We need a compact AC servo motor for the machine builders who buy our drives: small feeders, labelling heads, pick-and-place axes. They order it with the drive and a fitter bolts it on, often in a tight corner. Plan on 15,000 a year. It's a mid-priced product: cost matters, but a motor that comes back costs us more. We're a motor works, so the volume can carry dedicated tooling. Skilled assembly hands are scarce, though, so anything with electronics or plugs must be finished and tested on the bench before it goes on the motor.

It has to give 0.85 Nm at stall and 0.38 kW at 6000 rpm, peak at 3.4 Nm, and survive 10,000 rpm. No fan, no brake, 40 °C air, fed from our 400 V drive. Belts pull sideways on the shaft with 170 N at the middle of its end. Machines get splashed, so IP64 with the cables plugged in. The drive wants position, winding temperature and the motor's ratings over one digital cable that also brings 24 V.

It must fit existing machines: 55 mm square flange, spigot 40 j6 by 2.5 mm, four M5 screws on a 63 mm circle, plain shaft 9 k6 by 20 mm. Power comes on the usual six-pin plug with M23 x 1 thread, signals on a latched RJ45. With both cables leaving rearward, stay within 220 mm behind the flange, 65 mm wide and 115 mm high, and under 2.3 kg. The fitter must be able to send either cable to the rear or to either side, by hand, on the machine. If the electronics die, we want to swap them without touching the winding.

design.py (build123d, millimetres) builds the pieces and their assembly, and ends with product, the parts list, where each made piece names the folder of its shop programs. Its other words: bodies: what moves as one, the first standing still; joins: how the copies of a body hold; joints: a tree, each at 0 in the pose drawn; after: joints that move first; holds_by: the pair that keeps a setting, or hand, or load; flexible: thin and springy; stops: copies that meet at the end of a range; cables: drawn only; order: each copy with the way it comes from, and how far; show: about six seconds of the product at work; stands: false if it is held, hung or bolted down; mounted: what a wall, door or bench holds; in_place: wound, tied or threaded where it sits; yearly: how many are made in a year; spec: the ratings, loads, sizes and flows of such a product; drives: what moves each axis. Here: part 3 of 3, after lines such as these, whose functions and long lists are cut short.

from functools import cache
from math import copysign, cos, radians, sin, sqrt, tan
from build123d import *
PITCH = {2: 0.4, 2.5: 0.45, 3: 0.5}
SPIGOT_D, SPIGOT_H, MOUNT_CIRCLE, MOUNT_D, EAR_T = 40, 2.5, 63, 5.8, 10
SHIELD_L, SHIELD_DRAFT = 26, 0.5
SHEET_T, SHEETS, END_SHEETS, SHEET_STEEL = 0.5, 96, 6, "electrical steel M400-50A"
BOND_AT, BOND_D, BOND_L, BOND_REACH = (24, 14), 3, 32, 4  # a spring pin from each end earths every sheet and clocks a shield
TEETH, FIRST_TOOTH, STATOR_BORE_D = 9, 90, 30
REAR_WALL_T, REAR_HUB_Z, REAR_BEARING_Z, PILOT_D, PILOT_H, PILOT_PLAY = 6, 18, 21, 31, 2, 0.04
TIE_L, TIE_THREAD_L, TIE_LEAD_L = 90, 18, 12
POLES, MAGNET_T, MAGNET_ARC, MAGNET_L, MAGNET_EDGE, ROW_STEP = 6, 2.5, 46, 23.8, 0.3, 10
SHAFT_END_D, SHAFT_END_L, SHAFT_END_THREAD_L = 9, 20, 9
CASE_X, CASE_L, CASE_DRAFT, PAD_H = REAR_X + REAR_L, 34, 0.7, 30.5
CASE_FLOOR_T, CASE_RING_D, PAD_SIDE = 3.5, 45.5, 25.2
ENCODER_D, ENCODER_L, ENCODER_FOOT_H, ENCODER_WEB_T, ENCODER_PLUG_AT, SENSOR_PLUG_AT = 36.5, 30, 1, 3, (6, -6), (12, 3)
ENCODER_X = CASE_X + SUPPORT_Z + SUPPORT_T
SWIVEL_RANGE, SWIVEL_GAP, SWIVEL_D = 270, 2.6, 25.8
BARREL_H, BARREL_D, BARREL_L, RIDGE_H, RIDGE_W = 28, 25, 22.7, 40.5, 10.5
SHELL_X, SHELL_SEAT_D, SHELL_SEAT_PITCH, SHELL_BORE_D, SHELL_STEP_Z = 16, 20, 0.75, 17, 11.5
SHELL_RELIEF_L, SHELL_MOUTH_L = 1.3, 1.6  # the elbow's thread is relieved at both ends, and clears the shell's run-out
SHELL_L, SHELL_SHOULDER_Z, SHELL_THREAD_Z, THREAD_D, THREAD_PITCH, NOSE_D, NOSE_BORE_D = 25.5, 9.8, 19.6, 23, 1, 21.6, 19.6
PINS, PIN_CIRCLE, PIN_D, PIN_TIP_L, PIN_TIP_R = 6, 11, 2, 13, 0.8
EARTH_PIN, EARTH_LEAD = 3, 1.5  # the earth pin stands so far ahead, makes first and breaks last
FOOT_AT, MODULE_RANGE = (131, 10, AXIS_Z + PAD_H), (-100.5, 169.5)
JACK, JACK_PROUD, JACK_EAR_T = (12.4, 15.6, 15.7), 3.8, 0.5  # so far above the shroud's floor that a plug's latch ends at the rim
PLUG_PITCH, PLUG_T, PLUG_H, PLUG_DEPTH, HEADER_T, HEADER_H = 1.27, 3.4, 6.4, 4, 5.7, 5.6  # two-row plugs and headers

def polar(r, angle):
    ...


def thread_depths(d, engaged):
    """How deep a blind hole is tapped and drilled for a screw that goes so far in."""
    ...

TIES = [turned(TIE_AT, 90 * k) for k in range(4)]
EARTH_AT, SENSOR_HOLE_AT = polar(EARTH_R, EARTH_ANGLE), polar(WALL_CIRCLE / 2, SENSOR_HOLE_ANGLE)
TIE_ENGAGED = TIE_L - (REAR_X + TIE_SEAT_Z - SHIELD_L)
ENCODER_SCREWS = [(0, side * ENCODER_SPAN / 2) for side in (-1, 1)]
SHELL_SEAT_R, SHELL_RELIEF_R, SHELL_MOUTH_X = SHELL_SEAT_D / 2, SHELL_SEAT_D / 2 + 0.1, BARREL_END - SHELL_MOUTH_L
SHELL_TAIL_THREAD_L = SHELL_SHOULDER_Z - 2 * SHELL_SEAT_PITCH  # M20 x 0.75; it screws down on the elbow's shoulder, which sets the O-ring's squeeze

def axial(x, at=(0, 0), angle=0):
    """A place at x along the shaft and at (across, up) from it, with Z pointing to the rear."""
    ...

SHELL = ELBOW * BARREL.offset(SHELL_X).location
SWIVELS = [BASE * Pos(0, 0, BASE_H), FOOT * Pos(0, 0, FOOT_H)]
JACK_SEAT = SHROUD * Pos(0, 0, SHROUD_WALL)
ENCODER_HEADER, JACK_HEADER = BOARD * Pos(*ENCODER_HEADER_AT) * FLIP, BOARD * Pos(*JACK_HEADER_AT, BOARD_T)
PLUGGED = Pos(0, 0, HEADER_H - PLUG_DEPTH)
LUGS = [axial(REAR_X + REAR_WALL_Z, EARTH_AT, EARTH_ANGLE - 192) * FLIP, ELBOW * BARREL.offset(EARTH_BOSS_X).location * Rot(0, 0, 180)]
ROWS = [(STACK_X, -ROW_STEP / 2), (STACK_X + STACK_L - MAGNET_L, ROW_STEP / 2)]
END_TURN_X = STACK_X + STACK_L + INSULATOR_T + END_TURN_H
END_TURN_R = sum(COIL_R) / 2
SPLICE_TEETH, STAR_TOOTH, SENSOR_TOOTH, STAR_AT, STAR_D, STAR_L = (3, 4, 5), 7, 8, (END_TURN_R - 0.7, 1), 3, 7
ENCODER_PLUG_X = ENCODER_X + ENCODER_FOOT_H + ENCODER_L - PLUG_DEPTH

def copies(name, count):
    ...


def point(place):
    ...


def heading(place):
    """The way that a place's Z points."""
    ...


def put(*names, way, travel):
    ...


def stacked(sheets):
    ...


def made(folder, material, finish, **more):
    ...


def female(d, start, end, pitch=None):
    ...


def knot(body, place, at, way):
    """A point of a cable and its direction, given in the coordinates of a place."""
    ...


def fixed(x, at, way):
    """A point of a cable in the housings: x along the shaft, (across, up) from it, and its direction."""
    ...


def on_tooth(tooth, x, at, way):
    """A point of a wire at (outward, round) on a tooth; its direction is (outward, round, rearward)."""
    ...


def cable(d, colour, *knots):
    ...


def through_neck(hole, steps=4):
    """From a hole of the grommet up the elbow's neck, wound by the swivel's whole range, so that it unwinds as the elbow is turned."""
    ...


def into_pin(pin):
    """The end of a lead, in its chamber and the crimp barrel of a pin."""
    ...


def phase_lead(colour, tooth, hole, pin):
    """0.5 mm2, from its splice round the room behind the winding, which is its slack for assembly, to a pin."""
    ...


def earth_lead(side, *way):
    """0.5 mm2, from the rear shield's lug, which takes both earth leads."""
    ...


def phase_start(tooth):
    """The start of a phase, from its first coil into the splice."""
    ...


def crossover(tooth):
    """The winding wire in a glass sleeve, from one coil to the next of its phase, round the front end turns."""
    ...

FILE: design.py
def star_tail(tooth):
    """The end of a phase, from its last coil into the star point."""
    side, (r, along) = tooth - STAR_TOOTH, STAR_AT
    if side:
        return cable(WIRE_D, COPPER, on_tooth(tooth, END_TURN_X, (END_TURN_R - 1.9, 0), REARWARD),
                     on_tooth(tooth, END_TURN_X + 2, (END_TURN_R - 2.2, -3 * side), (0, -side, 0)),
                     on_tooth(STAR_TOOTH, END_TURN_X + STAR_D / 2, (r, along + side * STAR_L / 2), (0, -side, 0)))
    return cable(WIRE_D, COPPER, on_tooth(tooth, END_TURN_X, (END_TURN_R + 1.5, -3.8), REARWARD),
                 on_tooth(tooth, END_TURN_X + 6, (END_TURN_R + 0.6, -1.4), (-0.5, 1, 0)), on_tooth(tooth, END_TURN_X + STAR_D, STAR_AT, FORWARD))


def sensor_lead(colour, side):
    """Through the bush, along the encoder and into its back; the finished plug passes the bare holes before the bush goes in."""
    apart, back = 0.5 * side, ENCODER_PLUG_X + PLUG_H
    hole, out, home = (SENSOR_HOLE_AT[0], SENSOR_HOLE_AT[1] + 0.6 * side), (19.8, 5.3 + apart), (SENSOR_PLUG_AT[0], SENSOR_PLUG_AT[1] + apart)
    return cable(0.7, colour, on_tooth(SENSOR_TOOTH, END_TURN_X + 1.1, (END_TURN_R + apart, -4), (0, -1, 0)),
                 on_tooth(SENSOR_TOOTH, END_TURN_X + 4, (END_TURN_R + apart, -7), REARWARD),
                 fixed(CASE_X - REAR_WALL_T, hole, REAR), fixed(CASE_X + CASE_FLOOR_T + 1, hole, REAR),
                 fixed(ENCODER_X + 1, out, REAR), fixed(back, out, REAR),
                 fixed(back + 4, [(a + b) / 2 for a, b in zip(out, home)], (0, home[0] - out[0], home[1] - out[1])), fixed(back, home, FRONT))


def encoder_harness():
    """Fourteen wires in a sleeve, the module's pigtail: a loop in the cover, forward past the encoder, and up the module's neck."""
    (y, z), lane, back = ENCODER_PLUG_AT, (13, 15.6), ENCODER_PLUG_X + PLUG_H
    return cable(3, "grey", fixed(back, (y, z), REAR),
                 fixed(back + 12, ((y + lane[0]) / 2, (z + lane[1]) / 2), (0, lane[0] - y, lane[1] - z)), fixed(back, lane, FRONT),
                 fixed(FOOT_AT[0] + 11, lane, FRONT), fixed(FOOT_AT[0] + 1, (FOOT_AT[1] + 1, 25.6), ABOVE),
                 knot("module", ENCODER_HEADER * PLUGGED, (0, 0, PLUG_H), FORWARD))


def socket_lead():
    """Two twisted pairs and 24 V, long enough to be plugged in with the hood lying beside the floor."""
    plug = JACK_HEADER * PLUGGED * Pos(0, 0, PLUG_H)
    return cable(2.4, "grey", knot("module", plug, (0, 0, 0), ABOVE), knot("module", plug, (9, 0, 9), REAR),
                 knot("module", JACK_SEAT, (0, 0, JACK_PROUD - JACK[2]), REARWARD))


FORWARD, REARWARD = (0, 0, -1), (0, 0, 1)
PHASES, WIRE_D, COPPER, SLEEVING = 3, 0.42, "#b8642d", "#efe6c8"
FRONT, REAR, ABOVE, BELOW, NEAR = [-1, 0, 0], [1, 0, 0], [0, 0, 1], [0, 0, -1], [0, -1, 0]
MOUTH = heading(SHELL)
BEHIND_MOUTH = [-v for v in MOUTH]
PAINT = "#2b2c2e paint"
STATOR_SHEETS, ROTOR_SHEETS, END_RINGS = copies("Stator sheet", SHEETS), copies("Rotor sheet", SHEETS), copies("End sheet", 2 * END_SHEETS)
BALANCE_RINGS = ["Front balance ring-1", "Rear balance ring-1"]
STACK = [*END_RINGS[:END_SHEETS], *STATOR_SHEETS, *END_RINGS[END_SHEETS:]]
BONDED_SHEETS = round((BOND_L - BOND_REACH) / SHEET_T) - 1  # that each bonding pin grips
LINERS, WEDGES, COILS = copies("Slot liner", TEETH), copies("Slot wedge", TEETH), copies("Coil", TEETH)
SPLICES, MAGNETS, CONTACTS = copies("Phase splice", PHASES), copies("Magnet", 2 * POLES), copies("Pin", PINS)
FRONT_BEARING_NAME = "deep-groove ball bearing 6001-2RS C3 with rubbing FKM lip seals, 12 x 28 x 8"
REAR_BEARING_NAME = "sealed deep-groove ball bearing 6000-2RZ C3, 10 x 26 x 8"
ENCODER = ("optical incremental encoder 36.5 mm, 2048 periods, 1 Vpp with commutation tracks, 5 V 0.6 W, 120 C, "
           "blind hollow shaft 6 with a flat, socket for a temperature sensor")

product = {
    "name": "Compact AC servo motor, 55 mm flange",
    "yearly": 15000,
    "pieces": {
        # The motor is painted whole after assembly, with its flange face, shaft, receptacle and socket masked
        "Front shield": made("front_shield", "aluminium A380", PAINT,
                             threads=[female(3, [*at, SHIELD_L], [*at, SHIELD_L - thread_depths(3, TIE_ENGAGED)[0]]) for at in TIES]),
        "Rear shield": made("rear_shield", "aluminium A380", PAINT),
        "Encoder housing": made("encoder_housing", "aluminium A380", PAINT),
        "Cover": made("cover", "aluminium A380", PAINT),
        "Cover gasket": made("cover_gasket", "rubber FKM", "black rubber"),
        # The strip of all sheets comes coated with a varnish that insulates and bonds them
        "Stator sheet": made("stator_sheet", SHEET_STEEL, PAINT, inside="steel"),
        "End sheet": made("end_sheet", SHEET_STEEL, PAINT, inside="steel"),
        "Rotor sheet": made("rotor_sheet", SHEET_STEEL, "steel"),
        # The liner is a class F laminate of aramid paper and polyester film
        "Slot liner": made("slot_liner", "PET", "#efe6c8 plastic", flexible=True),
        "Slot wedge": made("slot_wedge", "PPSU", "#c9a24a plastic"),
        "Bonding pin": {"bought": "ISO 8752 slotted spring pin 3 x 32", "material": "spring steel", "finish": "steel"},
        "End insulator": made("end_insulator", "PPS-GF40", "#d9cf9a plastic"),
        "Coil": {"bought": "enamelled copper wire 0.375 mm, class F, wound as a stator coil of 70 turns",
                 "material": "copper", "finish": "copper", "grams": 9.3},
        "Phase splice": {"bought": "insulated crimp splice from enamelled wire to a lead of 0.5 mm2, 600 V",
                         "material": "copper", "finish": "#efe6c8 plastic", "grams": 0.4},
        "Star point": {"bought": "insulated crimp splice for three wires 0.375 mm, 600 V",
                       "material": "copper", "finish": "#efe6c8 plastic", "grams": 0.4},
        "Temperature sensor": {"bought": "KTY84-130 temperature sensor in an insulating sleeve", "finish": "black plastic", "grams": 0.2},
        "Earth lug": {"bought": "crimp ring terminal M3, 0.5 to 1 mm2", "material": "copper", "finish": "tin", "grams": 0.4},
        "Lead bush": {"bought": "silicone grommet with a long sleeve, slit lengthwise, for a hole of 4.5", "material": "silicone", "finish": "black rubber"},
        "Lead grommet": {"bought": "silicone strain-relief grommet for five leads of 1.4, for a hole of 8", "material": "silicone", "finish": "black rubber"},
        "Shaft": made("shaft", "steel C45", "steel"),
        "Front balance ring": made("front_balance_ring", "brass C360", "brass"),
        "Rear balance ring": made("rear_balance_ring", "brass C360", "brass"),
        "Magnet": {"bought": "NdFeB N38UH arc magnet, rotor pole 28.4 x 23.4 x 23.8, 46 degrees", "finish": "nickel", "grams": 4.7},
        "Rotor sleeve": {"bought": "wound glass-epoxy tube 28.6 x 0.3", "finish": "#b7c48a plastic", "grams": 2.5},
        "Front bearing inner ring": {"bought": FRONT_BEARING_NAME, "material": "bearing steel 100Cr6", "finish": "steel", "grams": 9},
        "Front bearing outer ring": {"bought": FRONT_BEARING_NAME, "material": "bearing steel 100Cr6", "finish": "blackened steel", "grams": 13},
        "Rear bearing inner ring": {"bought": REAR_BEARING_NAME, "material": "bearing steel 100Cr6", "finish": "steel", "grams": 8},
        "Rear bearing outer ring": {"bought": REAR_BEARING_NAME, "material": "bearing steel 100Cr6", "finish": "blackened steel", "grams": 11},
        "Wave spring": {"bought": "wave spring washer 27.6 x 21 x 0.4, 2.7 free, 66 N at 2",
                        "material": "spring steel", "finish": "blackened steel", "flexible": True},
        "Bore circlip": {"bought": "DIN 472 circlip 26 x 1.2", "material": "spring steel", "finish": "blackened steel", "flexible": True},
        "Shaft circlip": {"bought": "DIN 471 circlip 10 x 1", "material": "spring steel", "finish": "blackened steel", "flexible": True},
        "Torque support": made("torque_support", "stainless spring steel 301", "stainless steel", flexible=True),
        "Encoder body": {"bought": ENCODER, "finish": "aluminium", "grams": 85, "threads": [female(2, [*at, 0], [*at, 6]) for at in ENCODER_SCREWS]},
        "Encoder hub": {"bought": ENCODER, "finish": "stainless steel", "grams": 8},
        "Connector base": made("connector_base", "zinc", PAINT),
        "Elbow": made("elbow", "zinc", PAINT,
                      threads=[female(SHELL_SEAT_D, [SHELL_MOUTH_X, 0, BARREL_H], [SHELL_X + SHELL_RELIEF_L, 0, BARREL_H], SHELL_SEAT_PITCH)]),
        "Threaded shell": made("threaded_shell", "zinc", "nickel",
                               threads=[{"male": True, "d": SHELL_SEAT_D, "pitch": SHELL_SEAT_PITCH, "from": [0, 0, 0], "to": [0, 0, SHELL_TAIL_THREAD_L]}]),
        "Contact insert": made("contact_insert", "PA6-GF30 V0", "#d2481a plastic"),
        "Pin": made("pin", "brass C360", "gold"),
        "Friction sleeve": made("friction_sleeve", "rubber FKM", "black rubber"),
        "Snap ring": made("snap_ring", "stainless spring steel 301", "stainless steel", flexible=True),
        "Module foot": made("module_foot", "zinc", PAINT),
        "Module floor": made("module_floor", "zinc", PAINT),
        "Module hood": made("module_hood", "zinc", PAINT),
        "Floor gasket": made("floor_gasket", "rubber FKM", "black rubber"),
        "Socket shroud": made("socket_shroud", "zinc", "zinc"),
        "Shroud gasket": made("shroud_gasket", "rubber FKM", "black rubber"),
        "Interface board": made("interface_board", "FR4", "green"),
        "Signal socket": {"bought": "screened panel-mount RJ45 jack with two 24 V contacts, two ears and a lead, 105 C", "finish": "nickel", "grams": 5},
        "Encoder header": {"bought": "shrouded header, 1.27 mm pitch, 2 x 7 ways, 125 C", "finish": "black plastic", "grams": 0.6},
        "Socket header": {"bought": "shrouded header, 1.27 mm pitch, 2 x 3 ways, 125 C", "finish": "black plastic", "grams": 0.3},

        "Harness plug": {"bought": "keyed crimp plug, 1.27 mm pitch, 2 x 7 ways, 125 C", "finish": "black plastic", "grams": 0.4},
        "Socket plug": {"bought": "keyed crimp plug, 1.27 mm pitch, 2 x 3 ways, 125 C", "finish": "black plastic", "grams": 0.2},
        "Sensor plug": {"bought": "keyed crimp plug, 1.27 mm pitch, 2 ways, 125 C", "finish": "black plastic", "grams": 0.1},
        "Shield O-ring": {"bought": "ORING 47x1.5", "material": "rubber FKM"},
        "Housing O-ring": {"bought": "ORING 44x1.5", "material": "rubber FKM"},
        "Base O-ring": {"bought": "ORING 22x1.5", "material": "rubber FKM"},
        "Swivel O-ring": {"bought": "ORING 20x1.5", "material": "rubber FKM"},
        "Shell O-ring": {"bought": "ORING 20x2", "material": "rubber FKM"},
        "Foot O-ring": {"bought": "ORING 26x1", "material": "rubber FKM"},
        # The threaded shell and every screw but the earth screws go in with thread-locking adhesive
        "Tie screw": made("tie_screw", "bolt steel 23MnB4", "blackened steel",
                          threads=[{"male": True, "d": 3, "pitch": PITCH[3], "from": [0, 0, -TIE_L], "to": [0, 0, TIE_THREAD_L - TIE_L]}]),
        "Earth screw": {"bought": "ISO4762 M3x6"},
        "Lock washer": {"bought": "DIN 6798 A serrated lock washer 3.2 x 6 x 0.4", "material": "spring steel", "finish": "zinc"},
        "Long housing screw": {"bought": "ISO4762 M3x30", "finish": PAINT},
        "Short housing screw": {"bought": "ISO4762 M3x8"},
        "Support screw": {"bought": "ISO4762 M2.5x4"},
        "Encoder screw": {"bought": "ISO7045 M2x5"},
        "Hub screw": {"bought": "ISO4762 M3x10"},
        "Cover screw": {"bought": "ISO4762 M2.5x10", "finish": PAINT},
        "Base screw": {"bought": "ISO4762 M3x8", "finish": PAINT},
        "Foot screw": {"bought": "ISO7380 M2.5x6", "finish": PAINT},
        "Floor screw": {"bought": "ISO7045 M2x6"},
        "Board screw": {"bought": "ISO7045 M2x6"},
        "Shroud screw": {"bought": "ISO4762 M2x6"},
        "Rating plate": made("rating_plate", "PET", "#c4c4bc plastic"),
        "Code label": made("code_label", "PET", "#dde2e8 plastic"),
        "Shaft warning": made("shaft_warning", "PET", "#d8261c plastic"),
        "Heat warning": made("heat_warning", "PET", "#e8a010 plastic"),
    },
    "bodies": {
        "frame": ["Rear shield-1"],
        "rotor": ["Shaft-1", *BALANCE_RINGS, *ROTOR_SHEETS, *MAGNETS, "Rotor sleeve-1",
                  "Front bearing inner ring-1", "Rear bearing inner ring-1", "Shaft circlip-1", "Encoder hub-1", "Hub screw-1"],
        "connector": ["Elbow-1", "Swivel O-ring-1", "Friction sleeve-1", "Snap ring-1", "Earth lug-2", "Lock washer-2", "Earth screw-2",
                      "Threaded shell-1", "Shell O-ring-1", "Contact insert-1", *CONTACTS],
        "module": ["Module floor-1", "Swivel O-ring-2", "Friction sleeve-2", "Snap ring-2", "Floor gasket-1", "Module hood-1",
                   *copies("Floor screw", 4), "Interface board-1", *copies("Board screw", 2), "Signal socket-1",
                   "Encoder header-1", "Socket header-1", "Harness plug-2", "Socket plug-1",
                   "Shroud gasket-1", "Socket shroud-1", *copies("Shroud screw", 2)],
    },
    "joins": [
        *[[a, b, "glue"] for sheets in (STACK, ROTOR_SHEETS) for a, b in zip(sheets, sheets[1:])],
        *[["Bonding pin-1", part, "press"] for part in ("Front shield-1", *STACK[:BONDED_SHEETS])],
        *[["Bonding pin-2", part, "press"] for part in ("Rear shield-1", *STACK[-BONDED_SHEETS:])],
        # Impregnating resin bonds the whole winding, with wedges, sensor and star point, to insulators and iron
        *[[part, coil, "glue"] for parts in (LINERS, WEDGES) for part, coil in zip(parts, COILS)],
        ["End insulator-1", STATOR_SHEETS[0], "glue"], ["End insulator-2", STATOR_SHEETS[-1], "glue"],
        *[[coil, insulator, "glue"] for coil in COILS for insulator in copies("End insulator", 2)],
        ["Star point-1", COILS[STAR_TOOTH], "glue"], ["Temperature sensor-1", COILS[SENSOR_TOOTH], "glue"],
        *[[splice, COILS[tooth], "glue"] for splice, tooth in zip(SPLICES, SPLICE_TEETH)],  # laced down and sealed with resin
        *[[part, "Shaft-1", "press"] for part in (*BALANCE_RINGS, *ROTOR_SHEETS, "Front bearing inner ring-1", "Rear bearing inner ring-1")],
        # Each magnet is set against its row's ring, and its glue lies mainly on the sheets under it
        *[[magnet, other, "glue"] for k, magnet in enumerate(MAGNETS) for other in (BALANCE_RINGS[k // POLES], "Rotor sleeve-1")],
        ["Snap ring-1", "Elbow-1", "snap"], ["Snap ring-2", "Module floor-1", "snap"],
        ["Friction sleeve-1", "Elbow-1", "press"], ["Friction sleeve-2", "Module floor-1", "press"],
        ["Lead bush-1", "Encoder housing-1", "press"], ["Lead grommet-1", "Rear shield-1", "press"], ["Contact insert-1", "Threaded shell-1", "snap"],
        *[[pin, "Contact insert-1", "press"] for pin in CONTACTS],
        *[[part, "Interface board-1", "solder"] for part in ("Encoder header-1", "Socket header-1")],
        # The plugs hold by their friction locks, and pull out by hand
        ["Harness plug-1", "Encoder body-1", "press"], ["Sensor plug-1", "Encoder body-1", "press"],
        ["Harness plug-2", "Encoder header-1", "press"], ["Socket plug-1", "Socket header-1", "press"],
        # Both labels stick to all the sheets under them
        *[[label, STATOR_SHEETS[SHEETS // 2], "glue"] for label in ("Rating plate-1", "Code label-1")],
        ["Shaft warning-1", "Front shield-1", "glue"], ["Heat warning-1", "Rear shield-1", "glue"],
    ],
    "joints": [
        {"name": "shaft", "type": "hinge", "on": "frame", "moves": "rotor", "at": point(axial(0)), "axis": REAR},
        {"name": "connector swivel", "type": "hinge", "on": "frame", "moves": "connector", "at": point(SWIVELS[0]),
         "axis": ABOVE, "range": [-SWIVEL_RANGE, 0], "holds_by": ["Friction sleeve-1", "Connector base-1"]},
        {"name": "module swivel", "type": "hinge", "on": "frame", "moves": "module", "at": point(SWIVELS[1]),
         "axis": ABOVE, "range": list(MODULE_RANGE), "after": {"connector swivel": -140},
         "holds_by": ["Friction sleeve-2", "Module foot-1"]},
    ],
    "stops": [
        *[{"joint": "connector swivel", "at": end, "between": ["Elbow-1", "Connector base-1"]} for end in (-SWIVEL_RANGE, 0)],
        *[{"joint": "module swivel", "at": end, "between": ["Module floor-1", "Module foot-1"]} for end in MODULE_RANGE],
    ],
    # The rated point is 0.6 Nm at 6000 rpm; the shaft may run up to 10,000 rpm, and all coils and magnets drive it
    "drives": [{"joint": "shaft", "by": ["Coil-1", "Magnet-1"], "rated": 0.6, "peak": 3.4, "speed": 36000, "brake": False}],
    # Supplies, both from the drive, which also trips on overload and removes the torque at a stop:
    #   three phases from an inverter on 400 V mains, 1.8 A at stall and 7.5 A at the peak, on pins 1, 2 and 6, with earth on pin 3;
    #   24 V, 190 mA at most, on the signal socket; the board makes 5 V 120 mA for the encoder and 3.3 V for itself.
    # Motor: leads U, V and W to the splices on coils 4, 5 and 6; crossovers join every third coil, and the tails meet in the star point.
    #   In that sequence the shaft turns clockwise, seen on its end (IEC 60034-8).
    # Earth: from pin 3 by a lead to the rear shield's lug, and from there by a second lead to the elbow's lug; the shell is screwed into the elbow.
    #   The bonding pins carry it to every sheet of the stator, and screws on bare seats to the other housings.
    # Pins 4 and 5 are for a brake, which this version lacks.
    # Encoder: harness to the board's encoder header. Temperature sensor: two leads to the encoder's back, and on through that harness.
    # Signal socket: its lead to the board's socket header.
    "cables": [
        phase_lead("red", SPLICE_TEETH[0], hole=2, pin=1),
        phase_lead("blue", SPLICE_TEETH[1], hole=1, pin=2),
        phase_lead("black", SPLICE_TEETH[2], hole=0, pin=6),
        earth_lead(-1, *through_neck(4), *into_pin(EARTH_PIN)),
        earth_lead(1, *through_neck(3, steps=2), knot("connector", LUGS[1], (0, 9, 1.5), (0, -1, 0))),
        *[phase_start(tooth) for tooth in SPLICE_TEETH],
        *[crossover(tooth) for tooth in range(TEETH) if tooth not in SPLICE_TEETH],
        *[star_tail(tooth) for tooth in range(TEETH - PHASES, TEETH)],
        sensor_lead("white", -1),
        sensor_lead("brown", 1),
        encoder_harness(),
        socket_lead(),
    ],
    "order": [
        {"put": ["Rear shield-1"]},
        put("Lead grommet-1", way=ABOVE, travel=18),
        {"group": "base", "steps": [{"put": ["Connector base-1"]}, put("Base O-ring-1", way=BELOW, travel=6)]},
        put("@base", way=ABOVE, travel=10),
        put(*copies("Base screw", 4), way=ABOVE, travel=20),
        # The receptacle is built and tested aside, with its five leads hanging from the neck
        {"group": "contacts", "steps": [{"put": ["Contact insert-1"]}, put(*CONTACTS, way=MOUTH, travel=28)]},
        {"group": "shell", "steps": [{"put": ["Threaded shell-1"]}, put("Shell O-ring-1", way=BEHIND_MOUTH, travel=15)]},
        {"group": "receptacle", "steps": [
            {"put": ["Elbow-1"]},
            put("Swivel O-ring-1", way=BELOW, travel=15),
            put("Friction sleeve-1", way=BELOW, travel=12),
            {"put": ["Snap ring-1"], "in_place": "opened"},
            put("Earth lug-2", way=BELOW, travel=38),
            put("Lock washer-2", way=MOUTH, travel=30),
            put("Earth screw-2", way=MOUTH, travel=36),
            put("@shell", way=MOUTH, travel=12),
            put("@contacts", way=MOUTH, travel=32),
        ]},
        put("@receptacle", way=ABOVE, travel=20),
        put("Earth lug-1", way=FRONT, travel=35),
        put("Lock washer-1", way=FRONT, travel=35),
        put("Earth screw-1", way=FRONT, travel=40),
        put("Rear bearing outer ring-1", "Rear bearing inner ring-1", way=FRONT, travel=35),
        put("Bore circlip-1", way=FRONT, travel=30),
        {"group": "stator", "steps": [
            *stacked(STACK),
            put("Bonding pin-1", way=FRONT, travel=30),
            put("Bonding pin-2", way=REAR, travel=30),
            put("End insulator-1", way=FRONT, travel=10),
            put("End insulator-2", way=REAR, travel=10),
            put(*LINERS, way=REAR, travel=60),
            {"put": COILS, "in_place": "wound"},
            put(*WEDGES, way=REAR, travel=64),
            put(*SPLICES, "Star point-1", "Temperature sensor-1", way=REAR, travel=10),
            put("Shield O-ring-1", way=FRONT, travel=10),
            put("Shield O-ring-2", way=REAR, travel=10),
        ]},
        # The phase leads are crimped into their splices while the stator stands off, and the sensor's plug is passed through the rear wall
        put("@stator", way=FRONT, travel=15),
        {"group": "core", "steps": stacked(ROTOR_SHEETS)},
        {"group": "rotor", "steps": [
            {"put": ["Shaft-1"]},
            put("@core", way=REAR, travel=110),  # the press clocks its ribs to the shaft's flat
            put("Front balance ring-1", way=FRONT, travel=52),
            put("Rear balance ring-1", way=REAR, travel=60),
            *[put(magnet, way=[0, *polar(1, ROWS[k // POLES][1] + 360 * k / POLES)], travel=10) for k, magnet in enumerate(MAGNETS)],
            put("Rotor sleeve-1", way=REAR, travel=100),
            put("Front bearing inner ring-1", "Front bearing outer ring-1", way=FRONT, travel=42),
        ]},
        put("@rotor", way=FRONT, travel=115),
        put("Shaft circlip-1", way=REAR, travel=30),
        {"group": "shield", "steps": [{"put": ["Front shield-1"]}, put("Wave spring-1", way=REAR, travel=25)]},
        put("@shield", way=FRONT, travel=55),
        put(*copies("Tie screw", 4), way=REAR, travel=100),
        {"group": "case", "steps": [{"put": ["Encoder housing-1"]}, put("Housing O-ring-1", way=FRONT, travel=5)]},
        put("@case", way=REAR, travel=30),
        put(*copies("Long housing screw", 2), *copies("Short housing screw", 2), way=REAR, travel=45),
        # The sensor's plug has been passed through the housing's floor too, and the slit bush is laid round its leads
        put("Lead bush-1", way=REAR, travel=42),
        {"group": "encoder", "steps": [{"put": ["Encoder body-1", "Encoder hub-1"]}, put("Torque support-1", way=FRONT, travel=5),
                                       put(*copies("Encoder screw", 2), way=FRONT, travel=8)]},
        put("@encoder", way=REAR, travel=28),
        put("Hub screw-1", *copies("Support screw", 2), way=REAR, travel=40),
        {"group": "foot", "steps": [{"put": ["Module foot-1"]}, put("Foot O-ring-1", way=BELOW, travel=12)]},
        put("@foot", way=ABOVE, travel=12),
        put(*copies("Foot screw", 4), way=ABOVE, travel=12),
        {"group": "board", "steps": [
            {"put": ["Interface board-1"]},
            put("Socket header-1", way=ABOVE, travel=5),
            put("Encoder header-1", way=BELOW, travel=5),
            put("Harness plug-2", way=BELOW, travel=6),
        ]},
        {"group": "hood", "steps": [
            {"put": ["Module hood-1"]},
            put("Shroud gasket-1", way=REAR, travel=8),
            put("Socket shroud-1", way=REAR, travel=8),
            put("Signal socket-1", way=REAR, travel=24),
            put(*copies("Shroud screw", 2), way=REAR, travel=18),
        ]},
        # The module is closed and tested aside, with the harness hanging from its neck
        {"group": "module", "steps": [
            {"put": ["Module floor-1"]},
            put("Floor gasket-1", way=ABOVE, travel=18),
            put("@board", way=ABOVE, travel=12),
            put(*copies("Board screw", 2), way=ABOVE, travel=20),
            put("Socket plug-1", way=ABOVE, travel=6),
            put("@hood", way=ABOVE, travel=36),
            put(*copies("Floor screw", 4), way=BELOW, travel=25),
            put("Swivel O-ring-2", way=BELOW, travel=15),
            put("Friction sleeve-2", way=BELOW, travel=12),
            {"put": ["Snap ring-2"], "in_place": "opened"},
        ]},
        put("@module", way=ABOVE, travel=60),
        put("Harness plug-1", "Sensor plug-1", way=REAR, travel=8),
        # Teach-in: direct current locks the rotor, and the angle that the encoder then reads is stored in the board's memory
        put("Cover gasket-1", way=REAR, travel=15),
        put("Cover-1", way=REAR, travel=45),
        put(*copies("Cover screw", 4), way=REAR, travel=40),
        put("Rating plate-1", "Shaft warning-1", way=ABOVE, travel=10),
        put("Code label-1", "Heat warning-1", way=NEAR, travel=5),
    ],
    "show": [
        {"move": {"connector swivel": -140}, "seconds": 1},
        {"move": {"module swivel": 148}, "seconds": 1},
        {"move": {"shaft": 1440}, "seconds": 2, "steady": True},
        {"move": {"module swivel": 0, "shaft": 720}, "seconds": 1},
        {"move": {"connector swivel": 0, "shaft": 0}, "seconds": 1},
    ],
    "stands": False,
    "mounted": ["Front shield-1"],
    "spec": {
        "grams": 2000, "volts": 400, "watts": 380, "ip": 64,
        "mates": [["Front shield-1", f"PCD {MOUNT_CIRCLE}"], ["Threaded shell-1", f"M{THREAD_D}x{THREAD_PITCH}"]],
        "loads": [{"joint": "shaft", "newton_metres": 3.4}, {"on": "Shaft-1", "newtons": 170, "way": BELOW, "at": point(axial(-SHAFT_END_L / 2))}],
    },
}
